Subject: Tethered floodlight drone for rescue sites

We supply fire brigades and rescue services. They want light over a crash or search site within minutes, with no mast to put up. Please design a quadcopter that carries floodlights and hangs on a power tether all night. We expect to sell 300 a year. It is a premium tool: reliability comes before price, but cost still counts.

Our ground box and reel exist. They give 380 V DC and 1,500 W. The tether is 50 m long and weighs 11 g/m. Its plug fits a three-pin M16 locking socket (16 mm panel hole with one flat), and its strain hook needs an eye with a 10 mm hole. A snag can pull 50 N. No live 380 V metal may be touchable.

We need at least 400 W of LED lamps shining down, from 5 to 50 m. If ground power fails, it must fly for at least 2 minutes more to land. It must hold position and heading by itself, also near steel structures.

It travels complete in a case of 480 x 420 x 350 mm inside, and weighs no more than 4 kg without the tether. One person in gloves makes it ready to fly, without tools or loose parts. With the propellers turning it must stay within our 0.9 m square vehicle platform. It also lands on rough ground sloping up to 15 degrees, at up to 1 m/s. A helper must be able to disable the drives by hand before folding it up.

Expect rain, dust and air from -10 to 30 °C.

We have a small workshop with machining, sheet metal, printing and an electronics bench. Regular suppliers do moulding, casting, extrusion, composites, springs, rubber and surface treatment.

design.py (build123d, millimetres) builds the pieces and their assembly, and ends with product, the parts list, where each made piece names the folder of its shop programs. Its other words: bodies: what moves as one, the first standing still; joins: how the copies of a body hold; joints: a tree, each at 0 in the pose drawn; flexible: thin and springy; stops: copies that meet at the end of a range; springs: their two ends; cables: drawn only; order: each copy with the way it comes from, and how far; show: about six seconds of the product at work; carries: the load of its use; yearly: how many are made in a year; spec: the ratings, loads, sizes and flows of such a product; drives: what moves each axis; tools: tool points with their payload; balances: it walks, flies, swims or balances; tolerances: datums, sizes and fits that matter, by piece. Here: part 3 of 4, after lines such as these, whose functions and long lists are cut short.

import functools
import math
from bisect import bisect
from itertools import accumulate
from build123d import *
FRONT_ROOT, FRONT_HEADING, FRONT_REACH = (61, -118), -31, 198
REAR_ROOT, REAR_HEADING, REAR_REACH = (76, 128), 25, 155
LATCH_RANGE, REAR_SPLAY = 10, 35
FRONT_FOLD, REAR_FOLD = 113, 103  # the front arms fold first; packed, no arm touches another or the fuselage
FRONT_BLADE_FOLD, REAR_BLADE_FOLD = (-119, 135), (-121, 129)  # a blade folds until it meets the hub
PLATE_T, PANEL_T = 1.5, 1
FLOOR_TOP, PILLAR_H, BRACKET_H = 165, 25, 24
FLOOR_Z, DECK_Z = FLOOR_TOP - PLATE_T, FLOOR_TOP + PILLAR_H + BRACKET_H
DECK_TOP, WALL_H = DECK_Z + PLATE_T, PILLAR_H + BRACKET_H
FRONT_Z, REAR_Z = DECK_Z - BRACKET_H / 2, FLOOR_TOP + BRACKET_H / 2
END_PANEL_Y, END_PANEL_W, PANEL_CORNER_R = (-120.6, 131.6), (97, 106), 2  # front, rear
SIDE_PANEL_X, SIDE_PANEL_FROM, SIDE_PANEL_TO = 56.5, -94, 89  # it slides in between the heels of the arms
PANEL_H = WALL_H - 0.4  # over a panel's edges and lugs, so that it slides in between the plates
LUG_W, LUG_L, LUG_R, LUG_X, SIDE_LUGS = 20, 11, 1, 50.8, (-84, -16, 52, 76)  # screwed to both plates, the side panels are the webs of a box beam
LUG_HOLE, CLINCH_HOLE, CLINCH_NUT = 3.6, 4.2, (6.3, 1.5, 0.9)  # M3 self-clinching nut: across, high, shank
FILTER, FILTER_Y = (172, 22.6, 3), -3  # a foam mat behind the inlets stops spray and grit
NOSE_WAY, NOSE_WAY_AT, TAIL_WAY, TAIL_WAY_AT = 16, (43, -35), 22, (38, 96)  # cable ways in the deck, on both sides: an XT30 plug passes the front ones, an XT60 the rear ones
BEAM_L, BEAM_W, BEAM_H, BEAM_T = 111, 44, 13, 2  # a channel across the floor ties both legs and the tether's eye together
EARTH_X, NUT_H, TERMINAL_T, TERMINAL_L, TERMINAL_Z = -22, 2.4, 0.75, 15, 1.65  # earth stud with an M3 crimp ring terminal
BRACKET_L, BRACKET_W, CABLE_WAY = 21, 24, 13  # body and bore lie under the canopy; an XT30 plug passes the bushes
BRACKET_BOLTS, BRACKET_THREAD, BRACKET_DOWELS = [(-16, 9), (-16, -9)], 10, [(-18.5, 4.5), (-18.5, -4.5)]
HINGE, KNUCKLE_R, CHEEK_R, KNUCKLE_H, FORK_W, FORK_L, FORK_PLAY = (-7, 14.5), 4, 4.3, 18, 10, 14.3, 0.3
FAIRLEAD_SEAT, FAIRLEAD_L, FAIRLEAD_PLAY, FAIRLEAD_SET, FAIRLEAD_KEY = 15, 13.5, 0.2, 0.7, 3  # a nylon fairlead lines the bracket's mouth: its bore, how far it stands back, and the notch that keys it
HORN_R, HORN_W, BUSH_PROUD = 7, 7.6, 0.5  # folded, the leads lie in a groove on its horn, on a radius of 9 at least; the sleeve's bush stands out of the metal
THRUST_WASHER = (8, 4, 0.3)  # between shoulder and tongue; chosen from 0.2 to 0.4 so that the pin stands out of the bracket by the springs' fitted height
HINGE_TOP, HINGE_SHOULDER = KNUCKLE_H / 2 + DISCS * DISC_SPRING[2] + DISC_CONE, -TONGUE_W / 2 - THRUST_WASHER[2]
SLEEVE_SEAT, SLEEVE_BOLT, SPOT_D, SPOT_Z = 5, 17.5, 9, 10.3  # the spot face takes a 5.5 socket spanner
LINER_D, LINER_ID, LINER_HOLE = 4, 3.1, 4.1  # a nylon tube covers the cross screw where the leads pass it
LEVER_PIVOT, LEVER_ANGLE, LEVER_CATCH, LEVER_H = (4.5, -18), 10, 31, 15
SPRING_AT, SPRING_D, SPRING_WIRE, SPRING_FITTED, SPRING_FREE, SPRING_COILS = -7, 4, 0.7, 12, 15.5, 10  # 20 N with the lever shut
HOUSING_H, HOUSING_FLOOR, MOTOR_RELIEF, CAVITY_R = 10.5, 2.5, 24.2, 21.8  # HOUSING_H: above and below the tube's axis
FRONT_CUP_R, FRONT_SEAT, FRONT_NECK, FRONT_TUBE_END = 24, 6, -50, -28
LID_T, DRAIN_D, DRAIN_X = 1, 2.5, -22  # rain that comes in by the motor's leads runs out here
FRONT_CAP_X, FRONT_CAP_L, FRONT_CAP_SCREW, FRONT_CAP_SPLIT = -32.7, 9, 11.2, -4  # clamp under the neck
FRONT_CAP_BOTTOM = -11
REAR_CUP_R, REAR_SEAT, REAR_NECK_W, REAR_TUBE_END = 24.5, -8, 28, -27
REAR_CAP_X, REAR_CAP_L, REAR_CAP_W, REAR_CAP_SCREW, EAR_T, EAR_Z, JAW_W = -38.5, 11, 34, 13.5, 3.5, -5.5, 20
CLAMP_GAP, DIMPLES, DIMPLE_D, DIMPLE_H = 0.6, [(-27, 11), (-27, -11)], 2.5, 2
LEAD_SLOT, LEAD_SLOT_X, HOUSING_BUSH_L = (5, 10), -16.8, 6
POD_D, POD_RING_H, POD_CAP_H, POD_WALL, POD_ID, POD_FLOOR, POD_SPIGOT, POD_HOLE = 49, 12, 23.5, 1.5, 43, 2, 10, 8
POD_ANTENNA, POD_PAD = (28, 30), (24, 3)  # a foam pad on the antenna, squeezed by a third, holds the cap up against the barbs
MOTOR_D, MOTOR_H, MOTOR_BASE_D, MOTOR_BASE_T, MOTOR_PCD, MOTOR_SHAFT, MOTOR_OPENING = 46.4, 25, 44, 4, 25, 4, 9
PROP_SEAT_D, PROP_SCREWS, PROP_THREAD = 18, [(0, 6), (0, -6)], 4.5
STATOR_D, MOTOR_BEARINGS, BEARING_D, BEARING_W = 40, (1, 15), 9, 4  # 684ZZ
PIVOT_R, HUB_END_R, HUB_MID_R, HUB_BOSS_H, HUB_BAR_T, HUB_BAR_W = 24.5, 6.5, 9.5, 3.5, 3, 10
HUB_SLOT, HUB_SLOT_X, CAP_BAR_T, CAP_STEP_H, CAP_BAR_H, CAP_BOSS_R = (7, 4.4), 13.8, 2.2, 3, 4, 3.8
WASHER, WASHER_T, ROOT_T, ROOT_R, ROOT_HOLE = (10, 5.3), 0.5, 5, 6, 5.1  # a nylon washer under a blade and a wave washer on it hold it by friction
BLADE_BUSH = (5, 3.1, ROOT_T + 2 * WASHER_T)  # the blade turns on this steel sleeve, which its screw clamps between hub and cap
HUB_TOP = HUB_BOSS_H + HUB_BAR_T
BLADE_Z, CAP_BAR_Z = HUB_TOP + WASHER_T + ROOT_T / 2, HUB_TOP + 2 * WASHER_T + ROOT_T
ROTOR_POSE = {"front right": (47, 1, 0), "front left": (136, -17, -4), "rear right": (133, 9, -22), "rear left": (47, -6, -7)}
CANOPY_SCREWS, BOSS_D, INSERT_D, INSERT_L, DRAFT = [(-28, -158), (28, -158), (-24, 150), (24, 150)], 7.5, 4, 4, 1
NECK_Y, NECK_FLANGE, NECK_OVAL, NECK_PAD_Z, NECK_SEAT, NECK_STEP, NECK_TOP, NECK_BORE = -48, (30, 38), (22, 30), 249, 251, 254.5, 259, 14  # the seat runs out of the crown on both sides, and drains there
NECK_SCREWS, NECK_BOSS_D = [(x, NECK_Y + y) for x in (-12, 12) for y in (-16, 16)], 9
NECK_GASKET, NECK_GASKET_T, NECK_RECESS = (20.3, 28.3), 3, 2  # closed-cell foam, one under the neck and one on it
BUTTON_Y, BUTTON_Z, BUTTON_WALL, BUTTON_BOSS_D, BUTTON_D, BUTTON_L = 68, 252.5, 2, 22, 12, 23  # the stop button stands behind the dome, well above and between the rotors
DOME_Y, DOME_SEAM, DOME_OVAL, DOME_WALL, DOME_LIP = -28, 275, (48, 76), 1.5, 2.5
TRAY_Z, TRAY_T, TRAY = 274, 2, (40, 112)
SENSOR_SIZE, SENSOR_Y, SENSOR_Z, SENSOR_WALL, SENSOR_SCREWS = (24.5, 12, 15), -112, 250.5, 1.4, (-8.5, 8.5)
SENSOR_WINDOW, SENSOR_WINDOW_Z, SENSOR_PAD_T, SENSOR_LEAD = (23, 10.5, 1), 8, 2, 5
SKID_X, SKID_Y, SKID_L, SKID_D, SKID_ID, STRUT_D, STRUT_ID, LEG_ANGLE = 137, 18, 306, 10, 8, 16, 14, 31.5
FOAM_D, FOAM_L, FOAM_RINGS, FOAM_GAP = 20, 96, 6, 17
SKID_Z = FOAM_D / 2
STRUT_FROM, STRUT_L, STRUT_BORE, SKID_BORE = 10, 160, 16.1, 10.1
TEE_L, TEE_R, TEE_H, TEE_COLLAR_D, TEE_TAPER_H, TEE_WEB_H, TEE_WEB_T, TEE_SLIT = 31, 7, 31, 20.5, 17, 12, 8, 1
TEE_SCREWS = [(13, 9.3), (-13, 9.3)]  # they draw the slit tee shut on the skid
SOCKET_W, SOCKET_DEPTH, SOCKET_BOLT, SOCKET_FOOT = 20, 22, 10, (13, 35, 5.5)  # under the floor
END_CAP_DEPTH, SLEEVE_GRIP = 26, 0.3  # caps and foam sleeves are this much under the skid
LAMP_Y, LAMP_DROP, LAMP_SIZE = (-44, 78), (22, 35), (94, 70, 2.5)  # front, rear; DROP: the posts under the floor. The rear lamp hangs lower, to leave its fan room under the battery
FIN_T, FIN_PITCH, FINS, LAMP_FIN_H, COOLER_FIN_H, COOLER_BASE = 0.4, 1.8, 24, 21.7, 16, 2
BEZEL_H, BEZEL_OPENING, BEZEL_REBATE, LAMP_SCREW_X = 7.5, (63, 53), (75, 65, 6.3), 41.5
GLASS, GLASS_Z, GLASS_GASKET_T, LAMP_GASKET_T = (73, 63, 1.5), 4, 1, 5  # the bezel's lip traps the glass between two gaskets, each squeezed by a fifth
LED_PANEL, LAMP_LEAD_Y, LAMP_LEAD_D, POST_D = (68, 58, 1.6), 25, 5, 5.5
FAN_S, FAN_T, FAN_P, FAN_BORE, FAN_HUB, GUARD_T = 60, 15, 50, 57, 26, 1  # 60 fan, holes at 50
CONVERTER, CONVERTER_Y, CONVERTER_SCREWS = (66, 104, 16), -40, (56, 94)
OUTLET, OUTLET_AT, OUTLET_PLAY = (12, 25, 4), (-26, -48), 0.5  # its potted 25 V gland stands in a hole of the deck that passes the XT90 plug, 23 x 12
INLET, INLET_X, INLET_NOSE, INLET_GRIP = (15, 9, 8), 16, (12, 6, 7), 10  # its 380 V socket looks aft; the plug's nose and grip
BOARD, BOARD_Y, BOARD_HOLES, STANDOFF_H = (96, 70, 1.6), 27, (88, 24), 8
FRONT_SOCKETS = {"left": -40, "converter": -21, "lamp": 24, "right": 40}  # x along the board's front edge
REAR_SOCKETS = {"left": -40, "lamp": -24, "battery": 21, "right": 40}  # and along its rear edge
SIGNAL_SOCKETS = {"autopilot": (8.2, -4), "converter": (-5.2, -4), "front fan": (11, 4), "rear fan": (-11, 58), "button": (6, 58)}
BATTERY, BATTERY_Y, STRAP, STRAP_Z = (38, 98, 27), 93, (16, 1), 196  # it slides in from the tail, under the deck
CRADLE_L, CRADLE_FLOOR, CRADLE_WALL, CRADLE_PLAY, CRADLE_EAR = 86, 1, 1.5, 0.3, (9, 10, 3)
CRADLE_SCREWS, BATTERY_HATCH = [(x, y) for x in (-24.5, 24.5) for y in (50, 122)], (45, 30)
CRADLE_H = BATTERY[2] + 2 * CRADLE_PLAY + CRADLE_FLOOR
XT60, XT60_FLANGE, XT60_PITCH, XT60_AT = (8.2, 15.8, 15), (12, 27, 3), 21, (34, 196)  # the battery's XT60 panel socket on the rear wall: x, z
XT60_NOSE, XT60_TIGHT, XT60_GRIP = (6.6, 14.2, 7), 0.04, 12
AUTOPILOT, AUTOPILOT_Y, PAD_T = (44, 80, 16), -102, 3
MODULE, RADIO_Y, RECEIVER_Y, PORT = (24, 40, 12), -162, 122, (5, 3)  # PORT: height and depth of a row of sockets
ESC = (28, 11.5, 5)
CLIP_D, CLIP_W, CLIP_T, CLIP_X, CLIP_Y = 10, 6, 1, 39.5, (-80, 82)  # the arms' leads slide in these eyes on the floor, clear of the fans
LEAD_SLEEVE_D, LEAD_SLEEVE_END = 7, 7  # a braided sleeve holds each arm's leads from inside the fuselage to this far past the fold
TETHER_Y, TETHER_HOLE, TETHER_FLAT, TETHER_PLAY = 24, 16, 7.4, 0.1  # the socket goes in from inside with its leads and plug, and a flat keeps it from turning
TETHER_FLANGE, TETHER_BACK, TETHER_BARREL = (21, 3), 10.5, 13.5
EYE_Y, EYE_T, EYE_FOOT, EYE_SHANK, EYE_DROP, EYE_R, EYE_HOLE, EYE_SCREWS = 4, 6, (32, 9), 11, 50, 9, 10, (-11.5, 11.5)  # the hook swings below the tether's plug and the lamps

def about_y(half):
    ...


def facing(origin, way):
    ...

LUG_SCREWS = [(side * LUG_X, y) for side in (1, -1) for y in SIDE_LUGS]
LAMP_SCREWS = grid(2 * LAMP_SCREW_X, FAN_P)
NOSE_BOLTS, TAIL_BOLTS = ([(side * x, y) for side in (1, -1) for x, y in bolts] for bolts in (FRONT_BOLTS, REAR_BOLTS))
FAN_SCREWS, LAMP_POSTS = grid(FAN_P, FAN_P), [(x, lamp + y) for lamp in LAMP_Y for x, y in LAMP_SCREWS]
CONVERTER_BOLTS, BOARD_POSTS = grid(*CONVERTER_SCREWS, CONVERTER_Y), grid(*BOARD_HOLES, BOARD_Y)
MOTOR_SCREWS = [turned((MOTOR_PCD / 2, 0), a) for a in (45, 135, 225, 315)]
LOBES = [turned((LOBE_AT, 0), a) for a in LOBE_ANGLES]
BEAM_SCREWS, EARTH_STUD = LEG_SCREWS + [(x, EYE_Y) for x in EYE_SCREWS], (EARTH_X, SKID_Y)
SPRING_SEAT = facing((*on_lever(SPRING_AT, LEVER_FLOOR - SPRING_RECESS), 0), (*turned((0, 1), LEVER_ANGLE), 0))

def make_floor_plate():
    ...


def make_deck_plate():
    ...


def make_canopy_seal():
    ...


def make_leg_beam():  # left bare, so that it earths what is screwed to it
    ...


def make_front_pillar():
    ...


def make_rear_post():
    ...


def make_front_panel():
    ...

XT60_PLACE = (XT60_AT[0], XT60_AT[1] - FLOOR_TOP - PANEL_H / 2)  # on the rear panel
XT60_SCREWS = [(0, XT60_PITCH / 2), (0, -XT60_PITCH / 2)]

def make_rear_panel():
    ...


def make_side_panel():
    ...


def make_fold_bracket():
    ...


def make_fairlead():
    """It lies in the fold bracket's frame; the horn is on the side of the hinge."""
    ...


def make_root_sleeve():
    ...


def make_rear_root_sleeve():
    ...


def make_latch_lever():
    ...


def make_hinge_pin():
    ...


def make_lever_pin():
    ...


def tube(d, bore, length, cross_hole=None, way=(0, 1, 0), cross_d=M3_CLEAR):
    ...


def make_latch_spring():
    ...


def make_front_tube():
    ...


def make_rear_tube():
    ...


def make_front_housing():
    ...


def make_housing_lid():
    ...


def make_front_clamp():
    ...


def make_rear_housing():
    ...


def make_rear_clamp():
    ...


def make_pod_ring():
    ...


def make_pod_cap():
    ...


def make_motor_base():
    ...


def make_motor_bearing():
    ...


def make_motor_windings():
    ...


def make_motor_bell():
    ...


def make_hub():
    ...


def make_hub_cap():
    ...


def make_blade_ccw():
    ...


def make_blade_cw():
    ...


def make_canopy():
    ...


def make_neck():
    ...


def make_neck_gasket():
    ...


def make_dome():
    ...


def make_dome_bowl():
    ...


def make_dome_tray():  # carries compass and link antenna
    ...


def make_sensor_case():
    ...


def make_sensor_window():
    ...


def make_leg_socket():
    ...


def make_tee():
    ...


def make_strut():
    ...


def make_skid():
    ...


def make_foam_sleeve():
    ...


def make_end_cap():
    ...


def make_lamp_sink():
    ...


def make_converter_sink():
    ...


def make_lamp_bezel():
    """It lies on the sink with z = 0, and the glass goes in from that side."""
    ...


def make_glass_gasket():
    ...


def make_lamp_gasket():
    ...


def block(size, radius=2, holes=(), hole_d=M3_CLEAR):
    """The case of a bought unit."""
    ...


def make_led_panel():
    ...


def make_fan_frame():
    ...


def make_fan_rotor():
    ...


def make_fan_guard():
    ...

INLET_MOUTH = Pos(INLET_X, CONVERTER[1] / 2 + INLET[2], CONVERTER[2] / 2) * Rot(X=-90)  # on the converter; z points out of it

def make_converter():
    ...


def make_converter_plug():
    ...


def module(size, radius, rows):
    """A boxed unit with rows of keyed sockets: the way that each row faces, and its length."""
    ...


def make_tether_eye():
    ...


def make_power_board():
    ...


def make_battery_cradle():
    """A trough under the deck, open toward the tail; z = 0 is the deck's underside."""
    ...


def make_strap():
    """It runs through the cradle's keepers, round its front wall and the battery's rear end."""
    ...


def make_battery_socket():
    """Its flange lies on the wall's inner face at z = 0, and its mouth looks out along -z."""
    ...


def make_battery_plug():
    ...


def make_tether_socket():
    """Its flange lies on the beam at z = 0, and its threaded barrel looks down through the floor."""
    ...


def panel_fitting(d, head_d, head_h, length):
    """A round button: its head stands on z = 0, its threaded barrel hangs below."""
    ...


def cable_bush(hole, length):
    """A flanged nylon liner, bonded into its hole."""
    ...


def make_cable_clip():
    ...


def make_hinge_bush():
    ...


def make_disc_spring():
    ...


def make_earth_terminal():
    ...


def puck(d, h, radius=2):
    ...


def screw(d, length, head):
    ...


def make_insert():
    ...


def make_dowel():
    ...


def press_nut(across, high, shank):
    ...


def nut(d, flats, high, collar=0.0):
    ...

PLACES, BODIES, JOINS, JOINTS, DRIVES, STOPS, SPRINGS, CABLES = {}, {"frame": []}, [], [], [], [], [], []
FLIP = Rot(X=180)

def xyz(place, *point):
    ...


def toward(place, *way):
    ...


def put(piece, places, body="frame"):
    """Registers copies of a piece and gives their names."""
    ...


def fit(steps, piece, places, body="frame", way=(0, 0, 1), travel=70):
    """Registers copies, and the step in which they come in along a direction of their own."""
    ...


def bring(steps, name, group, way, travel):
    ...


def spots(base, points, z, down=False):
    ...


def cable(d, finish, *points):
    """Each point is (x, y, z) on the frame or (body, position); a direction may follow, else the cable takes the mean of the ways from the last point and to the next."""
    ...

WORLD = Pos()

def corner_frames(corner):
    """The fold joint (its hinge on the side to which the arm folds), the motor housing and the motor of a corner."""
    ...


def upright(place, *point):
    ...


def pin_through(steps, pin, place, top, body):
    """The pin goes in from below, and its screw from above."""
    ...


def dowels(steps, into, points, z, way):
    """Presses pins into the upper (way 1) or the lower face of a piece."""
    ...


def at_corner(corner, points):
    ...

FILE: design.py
def build_arm(corner):
    """An arm with its motor, fold and latch, as it is built on the bench."""
    joint, housing, motor = corner_frames(corner)
    front, steps, unit = corner.startswith("front"), [], []
    arm, latch, rotor = f"{corner} arm", f"{corner} latch", f"{corner} rotor"
    case = fit(steps, "Front housing" if front else "Rear housing", housing, arm)
    base = fit(unit, "Motor base", motor, arm)
    bearings = [fit(unit, "Motor bearing", motor * Pos(Z=z), arm, (0, 0, way)) for z, way in zip(MOTOR_BEARINGS, (-1, 1))]
    windings = fit(unit, "Motor windings", motor, arm)
    spin = Location(motor.position, ROTOR_POSE[corner][0]) * (Pos() if front else FLIP)
    bell = fit(unit, "Motor bell", spin, rotor)
    steps.append({"put": [base, *bearings, windings, bell], "from": toward(motor, 0, 0, 1), "travel": 60})
    fit(steps, "Motor screw", spots(motor, MOTOR_SCREWS, -HOUSING_FLOOR, down=True), arm)
    controller = fit(steps, "Speed controller", motor * Pos(Z=-HOUSING_FLOOR) * FLIP, arm)
    if not front:
        JOINS.append([fit(steps, "Housing bush", housing * facing((REAR_TUBE_END, 0, 0), (-1, 0, 0)), arm), case, "glue"])
    pipe = fit(steps, "Front arm tube" if front else "Rear arm tube", joint * Pos(X=SLEEVE_SEAT) * Rot(Y=90), arm, (0, 0, -1), 40)
    if front:
        cap = fit(steps, "Front clamp", housing * Pos(X=FRONT_CAP_X), arm, (0, 0, -1))
        fit(steps, "Front clamp screw", spots(housing, [(FRONT_CAP_X, way * FRONT_CAP_SCREW) for way in (1, -1)], FRONT_CAP_BOTTOM, down=True), arm)
        fit(steps, "Housing lid", housing * Pos(Z=-HOUSING_H - LID_T), arm, (0, 0, -1))
        fit(steps, "Lid screw", spots(housing, LOBES, -HOUSING_H - LID_T, down=True), arm)  # low heads: the rear sleeve folds past under them
    else:
        cap = fit(steps, "Rear clamp", housing * Pos(X=REAR_CAP_X), arm)
        fit(steps, "Rear clamp screw", spots(housing, [(REAR_CAP_X, way * REAR_CAP_SCREW) for way in (1, -1)], CLAMP_GAP / 2 + EAR_T), arm)
        ring = fit(steps, "Pod ring", housing * Pos(Z=HOUSING_H), arm)
        fit(steps, "Pod screw", spots(housing, LOBES, HOUSING_H + POD_FLOOR), arm)
        antenna = fit(steps, "Satellite antenna", housing * Pos(Z=HOUSING_H + POD_FLOOR), arm)
        pad = fit(steps, "Pod pad", housing * Pos(Z=HOUSING_H + POD_FLOOR + POD_ANTENNA[1]), arm)
        lid = fit(steps, "Pod cap", housing * Pos(Z=HOUSING_H + POD_RING_H), arm)
        JOINS.append([lid, ring, "snap"])
        JOINS.extend([[antenna, ring, "glue"], [pad, antenna, "glue"]])  # on double-sided foam tape
    root, cross = [], upright(joint, SLEEVE_BOLT, 0)
    hinge, knuckle = upright(joint, *HINGE) * Rot(Z=housing.orientation.Z), []
    sleeve = fit(root, "Root sleeve" if front else "Rear root sleeve", joint, arm)
    JOINS.append([fit(root, "Cable bush", joint * facing((SLEEVE_SEAT, 0, 0), (1, 0, 0)), arm), sleeve, "glue"])
    JOINS.append([fit(root, "Thrust washer", hinge * Pos(Z=HINGE_SHOULDER), arm, (0, 0, -1), 20), sleeve, "glue"])
    bring(steps, f"{corner} root", root, toward(joint, -1, 0, 0), 50)
    fit(steps, "Screw liner", cross * Pos(Z=-SPOT_Z), arm)
    fit(steps, "Sleeve screw", cross * Pos(Z=SPOT_Z), arm)
    fit(steps, "Sleeve nut", cross * FLIP * Pos(Z=SPOT_Z), arm)
    bracket = fit(knuckle, "Fold bracket", joint)
    JOINS.append([fit(knuckle, "Bracket bush", joint * facing((-BRACKET_L, 0, 0), (-1, 0, 0))), bracket, "glue"])
    JOINS.append([fit(knuckle, "Fairlead", joint, way=(1, 0, 0), travel=30), bracket, "glue"])
    bush = put("Hinge bush", hinge * Pos(Z=FORK_W / 2))
    knuckle.append({"put": bush, "path": [[0, 0, -FORK_W / 2], toward(joint, 0, 20, 0)]})
    JOINS.append([*bush, bracket, "press"])
    for way in (1,) if front else (1, -1):
        dowels(knuckle, bracket, at_corner(corner, BRACKET_DOWELS), joint.position.Z + way * BRACKET_H / 2, way)
    bring(steps, f"{corner} bracket", knuckle, toward(joint, -1, 0, 0), 40)
    pin_through(steps, "Hinge pin", hinge, HINGE_TOP, "frame")
    spring = fit(steps, "Latch spring", joint * SPRING_SEAT, way=(0, 0, -1), travel=20)
    lever_place = joint * Location(LEVER_PIVOT, LEVER_ANGLE)
    lever = fit(steps, "Latch lever", lever_place, latch, (0, -1, 0), 30)
    pin_through(steps, "Lever pin", upright(lever_place, 0, 0), LEVER_H / 2, latch)
    catch = pin_through(steps, "Lever pin", upright(lever_place, LEVER_CATCH, 0), LEVER_H / 2, latch)
    JOINS.append([controller, case, "glue"])  # on heat-conducting tape
    JOINS.extend([[pipe, case, "clamp"], [pipe, cap, "clamp"], [pipe, sleeve, "glue"]])
    SPRINGS.append({"copy": spring, "from": [latch, xyz(joint * SPRING_SEAT, 0, 0, 0)], "to": ["frame", xyz(joint * SPRING_SEAT, 0, 0, SPRING_FITTED)]})
    JOINTS.extend([
        {"name": latch, "type": "hinge", "on": "frame", "moves": latch, "at": xyz(lever_place, 0, 0, 0), "axis": toward(joint, 0, 0, -1), "range": [0, LATCH_RANGE]},
        {"name": f"{corner} fold", "type": "hinge", "on": "frame", "moves": arm, "at": xyz(joint, *HINGE, 0), "axis": toward(joint, 0, 0, 1), "range": [0, FRONT_FOLD if front else REAR_FOLD],
         "after": {latch: LATCH_RANGE, **stowed(corner)}, "holds_by": [catch, sleeve]},
        {"name": rotor, "type": "hinge", "on": arm, "moves": rotor, "at": xyz(motor, 0, 0, 0), "axis": [0, 0, SPIN[corner]]}])
    for name, pair, end in ((latch, [lever, bracket], LATCH_RANGE), (f"{corner} fold", [sleeve, bracket], FRONT_FOLD if front else REAR_FOLD)):
        STOPS.extend({"joint": name, "at": at, "between": pair} for at in (0, end))
    DRIVES.append({"joint": rotor, "by": [base, bell], "rated": 0.3, "peak": 0.55, "speed": 52440})  # 0.023 N m/A at 13 and 24 A; full thrust takes 8740 rpm, 0.455 N m and 22.4 V
    return steps, spin


SPIN = {"front right": -1, "front left": 1, "rear right": 1, "rear left": -1}  # 1: anticlockwise from above


def stowed(corner):
    """Joint values that lay a propeller's hub across its arm and both blades along it, toward the root."""
    hub, *blades = ROTOR_POSE[corner]
    way = Vector(toward(corner_frames(corner)[1], 1, 0, 0))
    splay = 0 if corner.startswith("front") else math.copysign(REAR_SPLAY, -way.X)  # the rear blades pass outside the legs
    turn = (math.degrees(math.atan2(way.Y, way.X)) + 90 + splay - hub + 180) % 360 - 180
    return {f"{corner} rotor": round(turn * SPIN[corner]), **{f"{corner} blade {k + 1}": (fold - blades[k]) * SPIN[corner] for k, fold in enumerate((88, -88))}}


def build_propeller(corner, spin, steps):
    front, rotor, hand = corner.startswith("front"), f"{corner} rotor", SPIN[corner]
    seat, colour = spin * Pos(Z=MOTOR_H), "Black" if hand > 0 else "Red"
    ends = [(PIVOT_R, 0), (-PIVOT_R, 0)]
    fit(steps, f"{colour} hub", seat, rotor)
    fit(steps, "Hub screw", spots(seat, PROP_SCREWS, HUB_TOP), rotor)
    fit(steps, "Blade bush", spots(seat, ends, HUB_TOP), rotor)
    fit(steps, "Friction washer", spots(seat, ends, HUB_TOP), rotor)
    blades = []
    for k, (x, y) in enumerate(ends):
        name, angle = f"{corner} blade {k + 1}", ROTOR_POSE[corner][k + 1]
        place = Location(xyz(seat, x, y, BLADE_Z), ROTOR_POSE[corner][0] + 180 * k + angle)  # the crowned side is always up
        blades.append(fit(steps, "Blade CCW" if hand > 0 else "Blade CW", place, name, (0, 0, 1 if front else -1)))
        JOINTS.append({"name": name, "type": "hinge", "on": rotor, "moves": name, "at": xyz(place, 0, 0, 0), "axis": [0, 0, hand],
                       "range": [end - angle * hand for end in (FRONT_BLADE_FOLD if front else REAR_BLADE_FOLD)]})
    for joint, washer, blade in zip(JOINTS[-2:], fit(steps, "Wave washer", spots(seat, ends, CAP_BAR_Z - WASHER_T), rotor), blades):
        joint["holds_by"] = [washer, blade]
    fit(steps, f"{colour} hub cap", seat * Pos(Z=CAP_BAR_Z), rotor)
    for place, way in zip(spots(seat, ends, HUB_BOSS_H, down=True), (1, -1)):
        fit(steps, "Blade nut", place, rotor, (way, 0, 0), 15)
    fit(steps, "Blade screw", spots(seat, ends, CAP_BAR_Z + CAP_BAR_H), rotor)


def build_leg(side):
    steps = []
    leg = (Pos() if side > 0 else Rot(Z=180)) * Pos(SKID_X, side * SKID_Y, SKID_Z) * Rot(Y=-LEG_ANGLE)
    along = leg * Rot(X=-90)
    tee = fit(steps, "Tee", leg)
    skid = fit(steps, "Skid", along * Pos(Z=-SKID_L / 2), travel=SKID_L)
    strut = fit(steps, "Strut", leg * Pos(Z=STRUT_FROM))
    fit(steps, "Tee screw", [leg * facing((TEE_WEB_T / 2, y, z), (1, 0, 0)) for y, z in TEE_SCREWS], travel=30)
    for end in (along, along * FLIP):
        foam = fit(steps, "Foam sleeve", end * Pos(Z=FOAM_GAP), travel=SKID_L / 2)
        cap = fit(steps, "End cap", end * Pos(Z=SKID_L / 2 - END_CAP_DEPTH), travel=40)
        JOINS.extend([[foam, skid, "press"], [cap, skid, "press"]])  # stretched over the tube
    JOINS.extend([[skid, tee, "glue"], [strut, tee, "glue"]])  # in a jig that sets the skid parallel to the strut's cross hole; the screws close the tee on the epoxy
    return steps, leg, strut


def build_canopy():
    steps, dome = [], []
    seam = Pos(0, DOME_Y, DOME_SEAM)
    shell = fit(steps, "Canopy", WORLD)
    JOINS.extend([name, shell, "press"] for name in fit(steps, "Insert", spots(WORLD, CANOPY_SCREWS, DECK_TOP, down=True)))  # knurled and melted in
    case = fit(steps, "Sensor case", Pos(0, SENSOR_Y, SENSOR_Z))
    fit(steps, "Sensor screw", spots(WORLD, [(x, SENSOR_Y) for x in SENSOR_SCREWS], SENSOR_Z - SENSOR_PAD_T, down=True))
    front = Pos(0, SENSOR_Y - SENSOR_SIZE[1] / 2, SENSOR_Z + SENSOR_WINDOW_Z) * Rot(X=90)
    sensor = fit(steps, "Range sensor", front * Pos(Z=SENSOR_WALL - SENSOR_SIZE[1]))
    window = fit(steps, "Sensor window", front)
    fit(steps, "Push button", Pos(0, BUTTON_Y, BUTTON_Z))
    fit(steps, "Push button nut", Pos(0, BUTTON_Y, BUTTON_Z - BUTTON_WALL) * FLIP)
    fit(steps, "Neck gasket", Pos(0, NECK_Y, NECK_SEAT))
    fit(steps, "Neck", WORLD)
    fit(steps, "Neck gasket", Pos(0, NECK_Y, NECK_TOP - NECK_RECESS))
    fit(steps, "Dome bowl", seam)
    tray = fit(steps, "Dome tray", Pos(0, DOME_Y, TRAY_Z))
    compass = fit(steps, "Compass", Pos(0, DOME_Y + 17, TRAY_Z + TRAY_T))
    antenna = fit(steps, "Link antenna", Pos(0, DOME_Y + 44, TRAY_Z + TRAY_T))
    top = fit(dome, "Dome", seam)
    JOINS.extend([name, top, "press"] for name in fit(dome, "Insert", spots(WORLD, NECK_SCREWS, TRAY_Z + TRAY_T, down=True)))  # knurled and melted in
    bring(steps, "dome", dome, (0, 0, 1), 60)
    fit(steps, "Dome screw", spots(WORLD, NECK_SCREWS, NECK_PAD_Z, down=True))
    JOINS.extend([[sensor, case, "glue"], [window, case, "glue"], [case, shell, "glue"]])  # the case is bedded in silicone, which fills its seat and the lead's hole
    JOINS.extend([[compass, tray, "glue"], [antenna, tray, "glue"]])  # on double-sided foam tape
    return steps


CONVERTER_Z = DECK_Z - CONVERTER[2]
BOARD_Z = DECK_Z + STANDOFF_H
LAMP_Z = [FLOOR_Z - drop - LAMP_SIZE[2] for drop in LAMP_DROP]


def build_deck():
    steps = []
    deck = fit(steps, "Deck plate", Pos(Z=DECK_Z))
    JOINS.extend([name, deck, "press"] for name in fit(steps, "Clinch nut", spots(WORLD, CONVERTER_BOLTS + CRADLE_SCREWS, DECK_TOP)))
    JOINS.extend([name, deck, "press"] for name in fit(steps, "Standoff", spots(WORLD, BOARD_POSTS, DECK_Z), way=(0, 0, -1)))
    for piece, at in (("Deck bush", TAIL_WAY_AT), ("Front deck bush", NOSE_WAY_AT)):
        JOINS.extend([name, deck, "glue"] for name in fit(steps, piece, spots(WORLD, about_y([at]), DECK_TOP)))
    fit(steps, "Converter", Pos(0, CONVERTER_Y, CONVERTER_Z), way=(0, 0, -1))
    fit(steps, "Converter sink", Pos(0, CONVERTER_Y, CONVERTER_Z) * FLIP * Rot(Z=90))
    fit(steps, "Converter screw", spots(WORLD, CONVERTER_BOLTS, CONVERTER_Z - COOLER_BASE, down=True))
    cradle = fit(steps, "Battery cradle", Pos(Z=DECK_Z), way=(0, 0, -1))
    strap = put("Battery strap", Pos(Z=STRAP_Z))
    steps.append({"put": strap, "in_place": "threaded"})
    JOINS.append([*strap, cradle, "glue"])  # bonded to the front wall, so that it cannot be drawn out; its ends open at the tail
    fit(steps, "Cradle screw", spots(WORLD, CRADLE_SCREWS, DECK_Z - CRADLE_EAR[2], down=True))
    fit(steps, "Power board", Pos(0, BOARD_Y, BOARD_Z))
    fit(steps, "Board screw", spots(WORLD, BOARD_POSTS, BOARD_Z + BOARD[2]))
    pad = fit(steps, "Damping pad", Pos(0, AUTOPILOT_Y, DECK_TOP))
    autopilot = fit(steps, "Autopilot", Pos(0, AUTOPILOT_Y, DECK_TOP + PAD_T))
    radio = fit(steps, "Radio", Location((0, RADIO_Y, DECK_TOP), 90))
    receiver = fit(steps, "Satellite receiver", Pos(0, RECEIVER_Y, DECK_TOP))
    seal = fit(steps, "Canopy seal", Pos(Z=DECK_TOP))
    JOINS.extend([[pad, deck, "glue"], [autopilot, pad, "glue"], [radio, deck, "glue"], [receiver, deck, "glue"], [seal, deck, "glue"]])  # self-adhesive pads and tape
    return steps


def build_lamp(name, y, z, order):
    """Sink, LEDs and fan go up through the floor as one; four screws hold them and the bezel to the posts."""
    steps, cover, sink = [], [], Pos(0, y, z)
    face, fan = sink * FLIP, sink * Pos(Z=LAMP_SIZE[2] + LAMP_DROP[0])
    fit(steps, "Lamp sink", sink)
    fit(steps, "LED panel", face)
    fit(steps, "Lamp post", spots(sink, FAN_SCREWS, LAMP_SIZE[2]))
    fit(steps, "LED screw", spots(face, FAN_SCREWS, LED_PANEL[2]))
    unit = put("Fan frame", fan) + put("Fan rotor", fan, f"{name} fan")
    steps.append({"put": unit, "from": [0, 0, 1], "travel": 70})
    fit(steps, "Fan guard", fan * Pos(Z=FAN_T))
    fit(steps, "Fan screw", spots(fan, FAN_SCREWS, FAN_T + GUARD_T))
    bring(order, f"{name} lamp", steps, (0, 0, -1), 60)
    fit(cover, "Lamp bezel", face)
    layers = (("Glass gasket", BEZEL_REBATE[2] - GLASS_GASKET_T), ("Lamp glass", GLASS_Z), ("Lamp gasket", 0))
    gasket, glass, _ = (fit(cover, piece, face * Pos(Z=depth), way=(0, 0, -1), travel=20) for piece, depth in layers)
    JOINS.append([glass, gasket, "glue"])  # a bead of silicone keeps the pane centred, 1 clear of the metal
    bring(order, f"{name} lamp cover", cover, (0, 0, -1), 30)
    fit(order, "Lamp screw", spots(face, LAMP_SCREWS, BEZEL_H), travel=45)
    JOINTS.append({"name": f"{name} fan", "type": "hinge", "on": "frame", "moves": f"{name} fan", "at": xyz(fan, 0, 0, 0), "axis": [0, 0, -1]})
    DRIVES.append({"joint": f"{name} fan", "by": unit, "rated": 0.0034, "peak": 0.006, "speed": 48000})


def build_side(side):
    """A side panel with its nuts and its filter. It goes on when the leads are laid."""
    steps, inner = [], side * (SIDE_PANEL_X - PANEL_T / 2)
    panel = fit(steps, "Side panel", Plane((inner, 0, WALL_Z), (0, 1, 0), (side, 0, 0)).location)
    for way in (1, -1):
        nuts = [facing((side * LUG_X, y, WALL_Z - way * (PANEL_H / 2 - PANEL_T)), (0, 0, way)) for y in SIDE_LUGS]
        JOINS.extend([name, panel, "press"] for name in fit(steps, "Clinch nut", nuts, travel=10))
    JOINS.append([fit(steps, "Vent filter", Plane((inner, FILTER_Y, WALL_Z), (0, 1, 0), (-side, 0, 0)).location, travel=20), panel, "glue"])
    return steps


# Screws in tapped holes, press-in nuts and inserts are set with a plastic-safe threadlocker; through bolts have nylon-insert nuts. LEDs and converter lie on thermal paste.
ORDER, BEAM_TOP, WALL_Z = [], FLOOR_TOP + BEAM_T, FLOOR_TOP + WALL_H / 2
FLOOR = fit(ORDER, "Floor plate", Pos(Z=FLOOR_Z))
for piece, y, drop in zip(("Lamp post", "Long lamp post"), LAMP_Y, LAMP_DROP):
    fit(ORDER, piece, spots(Pos(Y=y), LAMP_SCREWS, FLOOR_Z - drop), way=(0, 0, -1))
fit(ORDER, "Post screw", spots(WORLD, LAMP_POSTS, FLOOR_TOP))
JOINS.extend([name, FLOOR, "glue"] for name in fit(ORDER, "Cable clip", spots(WORLD, about_y([(CLIP_X, y) for y in CLIP_Y]), FLOOR_TOP)))
fit(ORDER, "Leg beam", Pos(0, SKID_Y, FLOOR_TOP))
LEGS = {side: build_leg(side) for side in (1, -1)}
for _, leg, strut in LEGS.values():
    JOINS.append([strut, fit(ORDER, "Leg socket", leg * Pos(Z=STRUT_FROM + STRUT_L - SOCKET_DEPTH), way=(0, 0, -1)), "glue"])  # the cross bolt sets the skid fore and aft
fit(ORDER, "Tether eye", Pos(0, EYE_Y, FLOOR_Z) * Rot(X=90), way=(0, -1, 0))
fit(ORDER, "Plate screw", spots(WORLD, BEAM_SCREWS, BEAM_TOP))
fit(ORDER, "Tether socket", Pos(0, TETHER_Y, BEAM_TOP))
fit(ORDER, "Tether socket nut", Pos(0, TETHER_Y, FLOOR_Z) * FLIP)
fit(ORDER, "Earth screw", Pos(*EARTH_STUD, FLOOR_Z) * FLIP)
fit(ORDER, "Earth nut", Pos(*EARTH_STUD, BEAM_TOP))
fit(ORDER, "Earth terminal", Location((*EARTH_STUD, BEAM_TOP + NUT_H), 180))
fit(ORDER, "Earth lock nut", Pos(*EARTH_STUD, BEAM_TOP + NUT_H + TERMINAL_T))
for side, (steps, leg, _) in LEGS.items():
    bring(ORDER, f"leg {side}", steps, toward(leg, 0, 0, -1), 40)
    bolt = leg * Pos(Z=STRUT_FROM + STRUT_L - SOCKET_DEPTH + SOCKET_BOLT)
    fit(ORDER, "Leg screw", bolt * facing((0, SOCKET_W / 2, 0), (0, 1, 0)), travel=35)
    fit(ORDER, "Leg nut", bolt * facing((0, -SOCKET_W / 2, 0), (0, -1, 0)), travel=15)
for corner, turn in (("front right", Pos()), ("front left", Rot(Y=180))):
    steps = []
    pillar = fit(steps, "Front pillar", Pos(Z=FLOOR_TOP + PILLAR_H / 2) * turn)
    for way in (1, -1):
        dowels(steps, pillar, at_corner(corner, BRACKET_DOWELS), FLOOR_TOP + (1 + way) * PILLAR_H / 2, way)
    bring(ORDER, f"{corner} pillar", steps, (0, 0, 1), 70)
FRONT_PANEL, REAR_PANEL = (Pos(0, y + PANEL_T / 2, FLOOR_TOP + PANEL_H / 2) * Rot(X=90) for y in END_PANEL_Y)
JOINS.append([fit(ORDER, "Front panel", FRONT_PANEL, way=(0, 1, 0)), FLOOR, "glue"])  # the end panels' tabs are bedded in silicone, so that they do not rattle
ARMS = {corner: build_arm(corner) for corner in SPIN}
for corner, (steps, _) in ARMS.items():  # each arm is screwed from below while it is still held
    bring(ORDER, f"{corner} arm", steps, (0, 0, 1), 70)
    fit(ORDER, "Bracket screw" if corner.startswith("front") else "Plate screw", spots(WORLD, at_corner(corner, BRACKET_BOLTS), FLOOR_Z, down=True), travel=45)
for corner in ("rear right", "rear left"):
    steps = []
    dowels(steps, fit(steps, "Rear post", Pos(Z=(BRACKET_H + PILLAR_H) / 2) * corner_frames(corner)[0]), at_corner(corner, BRACKET_DOWELS), DECK_Z, 1)
    bring(ORDER, f"{corner} post", steps, (0, 0, 1), 70)
INLET_PLACE, tail = REAR_PANEL * Pos(*XT60_PLACE, PANEL_T), []
JOINS.append([fit(tail, "Rear panel", REAR_PANEL), FLOOR, "glue"])
BATTERY_SOCKET = fit(tail, "Battery socket", INLET_PLACE)
fit(tail, "Socket screw", spots(INLET_PLACE, XT60_SCREWS, -PANEL_T, down=True))
bring(ORDER, "tail wall", tail, (0, 0, 1), 70)
bring(ORDER, "deck", build_deck(), (0, 0, 1), 70)
CONVERTER_PLUG = Pos(0, CONVERTER_Y, CONVERTER_Z) * INLET_MOUTH
JOINS.append([fit(ORDER, "Converter plug", CONVERTER_PLUG, travel=10), "Converter-1", "snap"])  # through the open side, or under the lifted deck
fit(ORDER, "Plate screw", spots(WORLD, NOSE_BOLTS, DECK_TOP))
fit(ORDER, "Bracket screw", spots(WORLD, TAIL_BOLTS, DECK_TOP))
for lamp in zip(("front", "rear"), LAMP_Y, LAMP_Z):
    build_lamp(*lamp, ORDER)
for side in (1, -1):
    bring(ORDER, f"side {side}", build_side(side), (side, 0, 0), 30)
fit(ORDER, "Panel screw", spots(WORLD, LUG_SCREWS, FLOOR_Z, down=True), travel=30)
fit(ORDER, "Panel screw", spots(WORLD, LUG_SCREWS, DECK_TOP))
bring(ORDER, "canopy", build_canopy(), (0, 0, 1), 70)
fit(ORDER, "Canopy screw", spots(WORLD, CANOPY_SCREWS, DECK_Z, down=True), travel=30)
fit(ORDER, "Battery", Pos(0, BATTERY_Y, DECK_Z - CRADLE_H + CRADLE_FLOOR), way=(0, 1, 0), travel=140)
JOINS.append([fit(ORDER, "Battery plug", INLET_PLACE * Pos(Z=-PANEL_T), way=(0, 0, -1), travel=15), BATTERY_SOCKET, "press"])
for corner, (_, spin) in ARMS.items():
    build_propeller(corner, spin, ORDER)


# Supply rails
#   380 V DC, 4 A: tether socket -> converter, two double-insulated 0.5 mm2 wires rated 600 V, potted in the socket and ending in a sealed, touch-proof plug; their loop lets the deck be lifted 70.
#     The socket's third pin earths the stud on the leg beam, and that the converter's case through the plug's third pin.
#   25.2 V, 60 A (38 A in hover with both lamps): converter -> power board, two 6 mm2 silicone wires and an XT90. The converter limits the current, and its OR-ing output keeps a fault of its own off the bus.
#     Nothing on this bus takes energy back, so the speed controllers do not brake: the rotors freewheel and the air slows them. At 8740 rpm a motor makes 20.8 V, less than the bus.
#   22.2 V, 97 A: the battery stands by behind diodes. It is never charged on board, but on a balancing charger between jobs, to 4.15 V a cell, which is below the bus.
#     Two 3.3 mm2 wires, through the XT60 on the rear wall, which is its main switch.
#     Before arming, and once a minute in flight, the autopilot has the board load it with 0.7 A for 10 ms and reads it then: an open or unplugged pack gives under 2 V.
#     It does not arm under 24.6 V, and lands under 23.4 V. Standing by takes 9 mAh a day.
#     Neither supply has an enable line. When the converter fails or reaches its limit, its isolated power-good contact opens and the board puts both lamps out without the autopilot.
#     The battery then lands the craft on 23 A for 2.7 minutes, and bears the drives' peak of 4 x 24 = 96 A alone.
#   5 V, 1.5 A: regulator on the power board -> autopilot -> radio, receiver, compass, range sensor. The stop button leaves it on.
# Loads and inputs
#   Each motor, 8.5 A in its windings and 4.9 A from the bus in hover, 13 A rated, 24 A peak: three leads from its 35 A speed controller; that has two 1.5 mm2 wires from an XT30 on the board,
#     and a lead to the autopilot for its input and its current reading, both opto-isolated.
#   Each lamp, 9 A: two 0.75 mm2 wires from an XT30 on the board, behind a 15 A fuse, switched by a MOSFET from an autopilot output. Each fan, 0.2 A: two-core lead from the board, behind a 0.5 A fuse.
#   Satellite antennas: coaxial leads to the receiver. Link antenna: coaxial lead to the radio. Compass and range sensor: leads to the autopilot. Signal plugs latch.
#   The stop button, pressed in, shuts off the MOSFETs in the common return of all four drives; a bounce or a broken lead leaves them on. Turning rotors are stopped from afar, by radio.
#     Its ring lamp lies across these MOSFETs, fed from the bus through a resistor: while any of them conducts, it stays dark.
# Folding draws 35 of each arm's leads out over the fairlead's horn, in their braided sleeve; each has a loop of more than that in the fuselage. The canopy's leads have loops that let it be lifted 70 and unplugged.
UP, DOWN, AHEAD, ASTERN = (0, 0, 1), (0, 0, -1), (0, -1, 0), (0, 1, 0)
BOARD_TOP, BOARD_FRONT, BOARD_REAR = BOARD_Z + BOARD[2], BOARD_Y - BOARD[1] / 2, BOARD_Y + BOARD[1] / 2
XT30_Z, XT60_Z, XT90_Z, GH_Z = BOARD_TOP + 2.6, BOARD_TOP + 4, BOARD_TOP + 5, BOARD_TOP + 4
PILOT_Z, PILOT_SIDE, PILOT_TAIL = DECK_TOP + PAD_T + AUTOPILOT[2] / 2, AUTOPILOT[0] / 2 - PORT[1], AUTOPILOT_Y + AUTOPILOT[1] / 2 - PORT[1]
XT30_PITCH, XT60_PINS, XT90_PITCH, CLIP_Z = 5, 7.2, 10.9, FLOOR_TOP + CLIP_D / 2 + 2 * CLIP_T
MODULE_Z, RADIO_Z = DECK_TOP + MODULE[2] / 2, DECK_TOP + MODULE[2] - PORT[1]
POLES = ((1, "red rubber"), (-1, "black rubber"))


def beside(shift, across, *points, pitch=0):
    """A way on the frame, moved sideways for one wire of a pair; across is the direction of the shift at its end, pitch that of the plug at its start."""
    moved, across, places, last = [], Vector(across), [Vector(p[:3]) for p in points], None
    for k in reversed(range(len(points))):
        heading = (Vector(points[k][3]) if points[k][3:] else places[min(k + 1, len(points) - 1)] - places[max(k - 1, 0)]).normalized()
        mitre = (heading + (last or heading)).normalized()
        across, last = across - mitre * 2 * across.dot(mitre), heading  # the pair does not twist in a bend
        moved.insert(0, (*(places[k] + across * shift), *points[k][3:]))
    if pitch:
        moved[0] = (points[0][0] + math.copysign(pitch / 2, points[0][3][1] * shift), *points[0][1:])  # seen from the board, plus is the right-hand pin
    return moved


def pair(d, across, *points, pitch=0):
    for pole, finish in POLES:
        cable(d, finish, *beside(pole * d / 2, across, *points, pitch=pitch))


def on_arm(corner, body, x, y, z):
    """A point of a lead that runs along an arm: x from the motor's axis, y toward the tail."""
    housing = corner_frames(corner)[1]
    return body, xyz(housing, x, y if corner.endswith("right") else -y, z), toward(housing, 1, 0, 0)


def into_fold(corner, y, z, *loop, pitch=0):
    """Along a way in the fuselage and through the fold to the end of the braided sleeve, y and z off that sleeve's axis."""
    reach, aside = (FRONT_REACH, -1) if corner.startswith("front") else (REAR_REACH, 1)  # it keeps off the horn
    at = lambda body, x, shift: on_arm(corner, body, x - reach, shift + y, z)
    _, middle, along = on_arm(corner, "frame", -reach - BRACKET_L - 2, aside, 0)
    across, sign = Vector(at("frame", -BRACKET_L - 2, aside)[1]) - Vector(middle), math.copysign(1, z)
    return [*beside(sign, across * sign, *loop, (*middle, along), pitch=pitch), at("frame", -HORN_R, aside), at(f"{corner} arm", LEAD_SLEEVE_END, -aside)]


def through_arm(corner, y, z, end):
    """Past the liner on the sleeve's screw, to a point in the motor housing."""
    reach, tube_end = (FRONT_REACH, FRONT_TUBE_END) if corner.startswith("front") else (REAR_REACH, REAR_TUBE_END)
    return [on_arm(corner, f"{corner} arm", *p) for p in [(SLEEVE_BOLT - reach, y, z), (tube_end - 25, y, z), *end]]


def on_side(side, *points):
    return [(side * p[0], *p[1:3], *[(side * way[0], *way[1:]) for way in p[3:]]) for p in points]

for side, hand in ((1, "right"), (-1, "left")):
    front, rear = f"front {hand}", f"rear {hand}"
    nose = on_side(side, (CLIP_X, CLIP_Y[0], CLIP_Z, AHEAD), (29, -103, CLIP_Z + 1), (11, -110, 181), (10, -103, 198), (26, -98.5, FRONT_Z))
    tail = on_side(side, (CLIP_X, CLIP_Y[1] - 14, CLIP_Z, ASTERN), (CLIP_X, CLIP_Y[1] + 6, CLIP_Z, ASTERN), (42, 108, REAR_Z - 1))
    for corner, sleeved in ((front, nose), (rear, tail)):
        cable(LEAD_SLEEVE_D, "black fabric", *into_fold(corner, 0, 0, *sleeved))
    for pole, finish in POLES:
        loop = on_side(side, (FRONT_SOCKETS["right"], BOARD_FRONT, XT30_Z, AHEAD), (40, -24, XT30_Z, AHEAD), (41, -37.5, DECK_Z, DOWN), (41, -52, 186))
        cable(2.8, finish, *into_fold(front, 0.6, 1.45 * pole, *loop, *nose, pitch=XT30_PITCH), *through_arm(front, 3.6, 1.45 * pole, [(-30, 3.4, 1.45 * pole - 2), (-ESC[0] / 2, 3 - 1.45 * pole, -1.2)]))
        loop = on_side(side, (REAR_SOCKETS["right"], BOARD_REAR, XT30_Z, ASTERN), (41, 78, XT30_Z, ASTERN), (43, 92, DECK_Z, DOWN), (45, 78, 198), (42, 55, 186))
        cable(2.8, finish, *into_fold(rear, -0.6, 1.45 * pole, *loop, *tail, pitch=XT30_PITCH), *through_arm(rear, -3.6, 1.45 * pole, [(REAR_TUBE_END, -2.2, 1.45 * pole), (-20, -2.2, 1.45 * pole), (-ESC[0] / 2, -2.6 - 1.45 * pole, -0.8)]))
    cable(1.8, "white rubber", *on_side(side, (PILOT_SIDE, -76, PILOT_Z, (1, 0, 0)), (38, -70, PILOT_Z), (46, -46, 225), (47, -37, DECK_Z, DOWN), (47, -52, 188)),
          *into_fold(front, -1.7, 0.9, *nose), *through_arm(front, -3.1, 1, [(-30, -3.8, -1), (-ESC[0] / 2, -4.2, -0.8)]))
    cable(1.8, "white rubber", *on_side(side, (PILOT_SIDE, -84, PILOT_Z, (1, 0, 0)), (44, -76, 224), (52, -50, 221), (52, 10, 221), (52, 70, 222), (48, 92, 223), (44, 99, DECK_Z, DOWN), (49, 84, 195), (48, 58, 185)),
          *into_fold(rear, 1.7, 0.9, *tail), *through_arm(rear, 3.1, 1, [(REAR_TUBE_END, 3.2, 1), (-20, 3.2, 0), (-ESC[0] / 2, 3, -1)]))
    cable(1.8, "black rubber", *on_side(side, (MODULE[0] / 2 - PORT[1], RECEIVER_Y, MODULE_Z, (1, 0, 0)), (30, 118, 224), (39, 109, 223), (40, 103, DECK_Z, DOWN), (35, 88, 194), (34, 58, 184)),
          *into_fold(rear, 1.7, -0.9, *tail), *through_arm(rear, 3.1, -1, [(REAR_TUBE_END, 1.5, 1.5), (-9, 0, 2.8)]), (f"{rear} arm", xyz(corner_frames(rear)[1], 0, 0, HOUSING_H + POD_FLOOR), UP))
    for y in (-2.9, 0, 2.9):  # the three phases
        for corner, rows in ((front, [(-ESC[0] / 2, 1.9, -1, 0), (-22.5, 1.9, -1, 0), (-25.6, 5, 0, 1), (-22.5, 8.1, 1, 0), (-13.5, 8.1, 1, 0)]), (rear, [(-ESC[0] / 2, -3.8, -1, 0), (-17.2, -7, 0, -1), (-13.5, -10.2, 1, 0)])):
            housing = corner_frames(corner)[1]
            cable(2.8, "black rubber", *[(f"{corner} arm", xyz(housing, along, y, z), toward(housing, dx, 0, dz)) for along, z, dx, dz in rows])
(_, INLET_Y, INLET_Z), OUTLET_Z, SOCKET_TOP = xyz(CONVERTER_PLUG, 0, 0, INLET_GRIP), DECK_Z + OUTLET[2], BEAM_TOP + TETHER_BACK
pair(2.2, (1, 0, 0), (2, TETHER_Y, SOCKET_TOP, UP), (-2, 22, 198), (-16, 21, 207), (-28, 25, 197), (-16, 31, 186), (7, 35, 187), (INLET_X + 1, 38, 198), (INLET_X + 2, INLET_Y, INLET_Z, AHEAD))
EARTH_END = (EARTH_X - TERMINAL_L, SKID_Y, BEAM_TOP + NUT_H + TERMINAL_Z, (-1, 0, 0))
cable(2, "#8fb52a rubber", EARTH_END, (-45, 19, 178), (-36, 20, 186), (-11, 22, 186), (-3, TETHER_Y, SOCKET_TOP, DOWN))
cable(2, "#8fb52a rubber", EARTH_END, (-48, 15, 181), (-46, 20, 200), (-32, 30, 208), (-14, 33, 198), (3, 33, 193), (INLET_X - 4, 37, 199), (INLET_X - 3, INLET_Y, INLET_Z, AHEAD))
pair(4.5, (-1, 0, 0), (FRONT_SOCKETS["converter"], BOARD_FRONT, XT90_Z, AHEAD), (-24, -37, OUTLET_Z + 14, AHEAD), (OUTLET_AT[0], OUTLET_AT[1] - 4, OUTLET_Z, DOWN), pitch=XT90_PITCH)
cable(1.8, "black rubber", (OUTLET_AT[0], OUTLET_AT[1] - 8.5, OUTLET_Z, UP), (-22, -54, 234), (-10, -30, 238), (-5, -11, 235), (*SIGNAL_SOCKETS["converter"], GH_Z, DOWN))
WALL_Y = END_PANEL_Y[1] - PANEL_T / 2
pair(3.6, UP, (REAR_SOCKETS["battery"], BOARD_REAR, XT60_Z, ASTERN), (24, 80, XT60_Z + 1), (33, 98, DECK_Z, DOWN), (XT60_AT[0], WALL_Y + PANEL_T - XT60[2], XT60_AT[1], ASTERN), pitch=XT60_PINS)
pair(3.6, UP, (4, BATTERY_Y + BATTERY[1] / 2, 208.5, ASTERN), (19, 162, 202, (1, 0, -0.4)), (XT60_AT[0], WALL_Y + PANEL_T + XT60_GRIP, XT60_AT[1], AHEAD))
LAMP_WAYS = ([(FRONT_SOCKETS["lamp"], BOARD_FRONT, XT30_Z, AHEAD), (29, -22, XT30_Z + 2), (41, -31.5, DECK_Z, DOWN), (39, -24, 190), (27, -10, 177), (10, -9, 175.5)],
             [(REAR_SOCKETS["lamp"], BOARD_REAR, XT30_Z, ASTERN), (-26, 80, XT30_Z), (-34, 93, DECK_Z, DOWN), (-30, 102, 188), (-13, 111, 177)])
for way, y, z in zip(LAMP_WAYS, LAMP_Y, LAMP_Z):
    rise = z + LAMP_SIZE[2]
    pair(2.3, (math.copysign(1, y), 0, 0), *way, (0, y + FAN_S / 2 + 3, FLOOR_TOP + 1, DOWN), (0, y + FAN_S / 2 + 3, rise + 19, DOWN), (0, y + LAMP_LEAD_Y, rise + 1, DOWN), (0, y + LAMP_LEAD_Y, z - LED_PANEL[2], DOWN), pitch=XT30_PITCH)
cable(1.8, "black rubber", (*SIGNAL_SOCKETS["front fan"], GH_Z, UP), (6, 0, 238), (-26, -12, 240), (-44, -26, 232), (-46, -31.5, DECK_Z, DOWN), (-42, -28, 184), (-FAN_S / 2, -30, 174, (1, 0, 0)))
cable(1.8, "black rubber", (*SIGNAL_SOCKETS["rear fan"], GH_Z, UP), (-16, 66, 236), (-28, 92, 232), (-33, 100, DECK_Z, DOWN), (-28, 110, 184), (-12, 116, 173), (-4, 113, FLOOR_TOP - 1, DOWN), (-4, LAMP_Y[1] + FAN_S / 2, FLOOR_Z - 8, AHEAD))
cable(1.8, "black rubber", (*SIGNAL_SOCKETS["button"], GH_Z, UP), (13, 56, 238), (24, 74, 238), (18, 96, 234), (4, 94, 224), (0, 78, 221), (0, BUTTON_Y, BUTTON_Z - BUTTON_L, UP))
cable(3, "grey rubber", (*SIGNAL_SOCKETS["autopilot"], GH_Z, UP), (8, -15, 238, AHEAD), (4, -42, 229), (2, PILOT_TAIL, PILOT_Z, AHEAD))
cable(2, "grey rubber", (-6, RECEIVER_Y - MODULE[1] / 2 + PORT[1], MODULE_Z, AHEAD), (-12, 88, 226), (-14, 66, 240), (-6, 20, 242), (-4, -20, 242), (-7, -46, 229), (-7, PILOT_TAIL, PILOT_Z, AHEAD))
cable(2, "grey rubber", (5, RADIO_Y, RADIO_Z, UP), (10, -156, 235), (28, -142, 232), (32, -132, 227), (PILOT_SIDE, -124, PILOT_Z, (-1, 0, 0)))
cable(2, "black rubber", (0, DOME_Y + 1, 281, AHEAD), (0, -40, 281, AHEAD), (2, NECK_Y + 1, TRAY_Z, DOWN), (2, NECK_Y + 1, NECK_PAD_Z + 2, DOWN), (6, -38, 242.5), (16, 0, 242), (26, 12, 240), (34, 0, 238), (20, -36, 232), (11, PILOT_TAIL, PILOT_Z, AHEAD))
cable(1.8, "black rubber", (-14, DOME_Y + 35, 281, AHEAD), (-19.5, -12, 283), (-14, -22, 288), (-3, -30, 288), (-3, NECK_Y, TRAY_Z, DOWN), (-3, NECK_Y, NECK_PAD_Z + 2, DOWN), (-9, -42, 243), (-23, -31, 243), (-34, -42, 240),
      (-30, -80, 240), (-14, -130, 239), (-6, -154, 235), (-5, RADIO_Y, RADIO_Z, DOWN))
cable(1.8, "black rubber", (0, SENSOR_Y, SENSOR_Z + 4, DOWN), (0, SENSOR_Y, SENSOR_Z - 2, DOWN), (0, -103, 240, ASTERN), (2, -76, 240), (-10, -68, 239), (-20, -80, 237.5), (-33, -110, 232), (-31, -122, 227), (-PILOT_SIDE, -126, PILOT_Z, (1, 0, 0)))


def copies(piece, shape):
    return [place * shape for place in PLACES[piece]]


if __name__ == "__main__":
    assembly = Compound(children=[
        *copies("Floor plate", make_floor_plate()),  # Floor plate
        *copies("Deck plate", make_deck_plate()),  # Deck plate
        *copies("Leg beam", make_leg_beam()),  # Leg beam
        *copies("Front pillar", make_front_pillar()),  # Front pillar
        *copies("Rear post", make_rear_post()),  # Rear post
        *copies("Front panel", make_front_panel()),  # Front panel
        *copies("Rear panel", make_rear_panel()),  # Rear panel
        *copies("Side panel", make_side_panel()),  # Side panel
        *copies("Fold bracket", make_fold_bracket()),  # Fold bracket
        *copies("Fairlead", make_fairlead()),  # Fairlead
        *copies("Root sleeve", make_root_sleeve()),  # Root sleeve
        *copies("Rear root sleeve", make_rear_root_sleeve()),  # Rear root sleeve
        *copies("Latch lever", make_latch_lever()),  # Latch lever
        *copies("Hinge pin", make_hinge_pin()),  # Hinge pin
        *copies("Lever pin", make_lever_pin()),  # Lever pin
        *copies("Latch spring", make_latch_spring()),  # Latch spring
        *copies("Front housing", make_front_housing()),  # Front housing
        *copies("Housing lid", make_housing_lid()),  # Housing lid
        *copies("Front clamp", make_front_clamp()),  # Front clamp
        *copies("Rear housing", make_rear_housing()),  # Rear housing
        *copies("Rear clamp", make_rear_clamp()),  # Rear clamp
        *copies("Pod ring", make_pod_ring()),  # Pod ring
        *copies("Pod cap", make_pod_cap()),  # Pod cap
        *copies("Red hub", make_hub()),  # Red hub
        *copies("Black hub", make_hub()),  # Black hub
        *copies("Red hub cap", make_hub_cap()),  # Red hub cap
        *copies("Black hub cap", make_hub_cap()),  # Black hub cap
        *copies("Blade CCW", make_blade_ccw()),  # Blade CCW
        *copies("Blade CW", make_blade_cw()),  # Blade CW
        *copies("Canopy", make_canopy()),  # Canopy
        *copies("Neck", make_neck()),  # Neck
        *copies("Neck gasket", make_neck_gasket()),  # Neck gasket
        *copies("Dome bowl", make_dome_bowl()),  # Dome bowl
        *copies("Dome", make_dome()),  # Dome
        *copies("Dome tray", make_dome_tray()),  # Dome tray
        *copies("Sensor case", make_sensor_case()),  # Sensor case
        *copies("Sensor window", make_sensor_window()),  # Sensor window
        *copies("Leg socket", make_leg_socket()),  # Leg socket
        *copies("Tee", make_tee()),  # Tee
        *copies("End cap", make_end_cap()),  # End cap
        *copies("Lamp sink", make_lamp_sink()),  # Lamp sink
        *copies("Converter sink", make_converter_sink()),  # Converter sink
        *copies("Lamp bezel", make_lamp_bezel()),  # Lamp bezel
        *copies("Glass gasket", make_glass_gasket()),  # Glass gasket
        *copies("Lamp gasket", make_lamp_gasket()),  # Lamp gasket
        *copies("Tether eye", make_tether_eye()),  # Tether eye
        *copies("Battery cradle", make_battery_cradle()),  # Battery cradle
        *copies("Power board", make_power_board()),  # Power board
        *copies("Front arm tube", make_front_tube()),  # Front arm tube
        *copies("Rear arm tube", make_rear_tube()),  # Rear arm tube
        *copies("Strut", make_strut()),  # Strut
        *copies("Skid", make_skid()),  # Skid
        *copies("Foam sleeve", make_foam_sleeve()),  # Foam sleeve
        *copies("Motor base", make_motor_base()),  # Motor base
        *copies("Motor bearing", make_motor_bearing()),  # Motor bearing
        *copies("Motor windings", make_motor_windings()),  # Motor windings
        *copies("Motor bell", make_motor_bell()),  # Motor bell
        *copies("Speed controller", block(ESC, 1)),  # Speed controller
        *copies("Satellite antenna", puck(*POD_ANTENNA)),  # Satellite antenna
        *copies("Pod pad", puck(*POD_PAD, 0.3)),  # Pod pad
        *copies("Compass", puck(32, 9)),  # Compass
        *copies("Link antenna", block((36, 18, 8))),  # Link antenna
        *copies("Range sensor", block((10.5, 8, SENSOR_SIZE[1] - SENSOR_WALL - 2.5), 0.5)),  # Range sensor
        *copies("Converter", make_converter()),  # Converter
        *copies("Converter plug", make_converter_plug()),  # Converter plug
        *copies("Canopy seal", make_canopy_seal()),  # Canopy seal
        *copies("Battery", block(BATTERY, 3)),  # Battery
        *copies("Battery strap", make_strap()),  # Battery strap
        *copies("Battery socket", make_battery_socket()),  # Battery socket
        *copies("Battery plug", make_battery_plug()),  # Battery plug
        *copies("Damping pad", block((AUTOPILOT[0] - 4, AUTOPILOT[1] - 10, PAD_T))),  # Damping pad
        *copies("Autopilot", module(AUTOPILOT, 4, [((1, 0, 0), 66), ((-1, 0, 0), 66), ((0, 1, 0), 32)])),  # Autopilot
        *copies("Radio", module(MODULE, 2, [((0, 0, 1), 16)])),  # Radio
        *copies("Satellite receiver", module(MODULE, 2, [((1, 0, 0), 6), ((-1, 0, 0), 6), ((0, -1, 0), 16)])),  # Satellite receiver
        *copies("LED panel", make_led_panel()),  # LED panel
        *copies("Lamp glass", block(GLASS, 4)),  # Lamp glass
        *copies("Fan frame", make_fan_frame()),  # Fan frame
        *copies("Fan rotor", make_fan_rotor()),  # Fan rotor
        *copies("Fan guard", make_fan_guard()),  # Fan guard
        *copies("Vent filter", block(FILTER)),  # Vent filter
        *copies("Tether socket", make_tether_socket()),  # Tether socket
        *copies("Tether socket nut", nut(TETHER_HOLE, 19, 3)),  # Tether socket nut
        *copies("Push button", panel_fitting(BUTTON_D, 14, 1.5, BUTTON_L)),  # Push button
        *copies("Push button nut", nut(BUTTON_D, 14, 2)),  # Push button nut
        *copies("Cable bush", cable_bush(CABLE_WAY, SLEEVE_SEAT + BUSH_PROUD)),  # Cable bush
        *copies("Housing bush", cable_bush(CABLE_WAY, HOUSING_BUSH_L)),  # Housing bush
        *copies("Bracket bush", cable_bush(CABLE_WAY, BRACKET_L - FAIRLEAD_L)),  # Bracket bush
        *copies("Deck bush", cable_bush(TAIL_WAY, 2 * PLATE_T)),  # Deck bush
        *copies("Front deck bush", cable_bush(NOSE_WAY, 2 * PLATE_T)),  # Front deck bush
        *copies("Cable clip", make_cable_clip()),  # Cable clip
        *copies("Screw liner", tube(LINER_D, LINER_ID, 2 * SPOT_Z)),  # Screw liner
        *copies("Hinge bush", make_hinge_bush()),  # Hinge bush
        *copies("Disc spring", make_disc_spring()),  # Disc spring
        *copies("Thrust washer", tube(*THRUST_WASHER)),  # Thrust washer
        *copies("Blade bush", tube(*BLADE_BUSH)),  # Blade bush
        *copies("Lamp post", nut(3, POST_D, LAMP_DROP[0])),  # Lamp post
        *copies("Long lamp post", nut(3, POST_D, LAMP_DROP[1])),  # Long lamp post
        *copies("Dowel", make_dowel()),  # Dowel
        *copies("Earth terminal", make_earth_terminal()),  # Earth terminal
        *copies("Clinch nut", press_nut(*CLINCH_NUT)),  # Clinch nut
        *copies("Earth nut", nut(3, 5.5, NUT_H)),  # Earth nut
        *copies("Earth lock nut", nut(3, 5.5, NUT_H, 1.6)),  # Earth lock nut
        *copies("Earth screw", screw(3, 12, "button")),  # Earth screw
        *copies("Panel screw", screw(3, 6, "button")),  # Panel screw
        *copies("Standoff", tube(CLINCH_HOLE, 3, STANDOFF_H)),  # Standoff
        *copies("Insert", make_insert()),  # Insert
        *copies("Friction washer", tube(*WASHER, WASHER_T)),  # Friction washer
        *copies("Wave washer", tube(*WASHER, WASHER_T)),  # Wave washer
        *copies("Blade nut", nut(3, 5.5, NUT_H, 1.6)),  # Blade nut
        *copies("Leg nut", nut(3, 5.5, NUT_H, 1.6)),  # Leg nut
        *copies("Sleeve nut", nut(3, 5.5, NUT_H, 1.6)),  # Sleeve nut
        *copies("Bracket screw", screw(3, 35, "button")),  # Bracket screw
        *copies("Plate screw", screw(3, 8, "button")),  # Plate screw
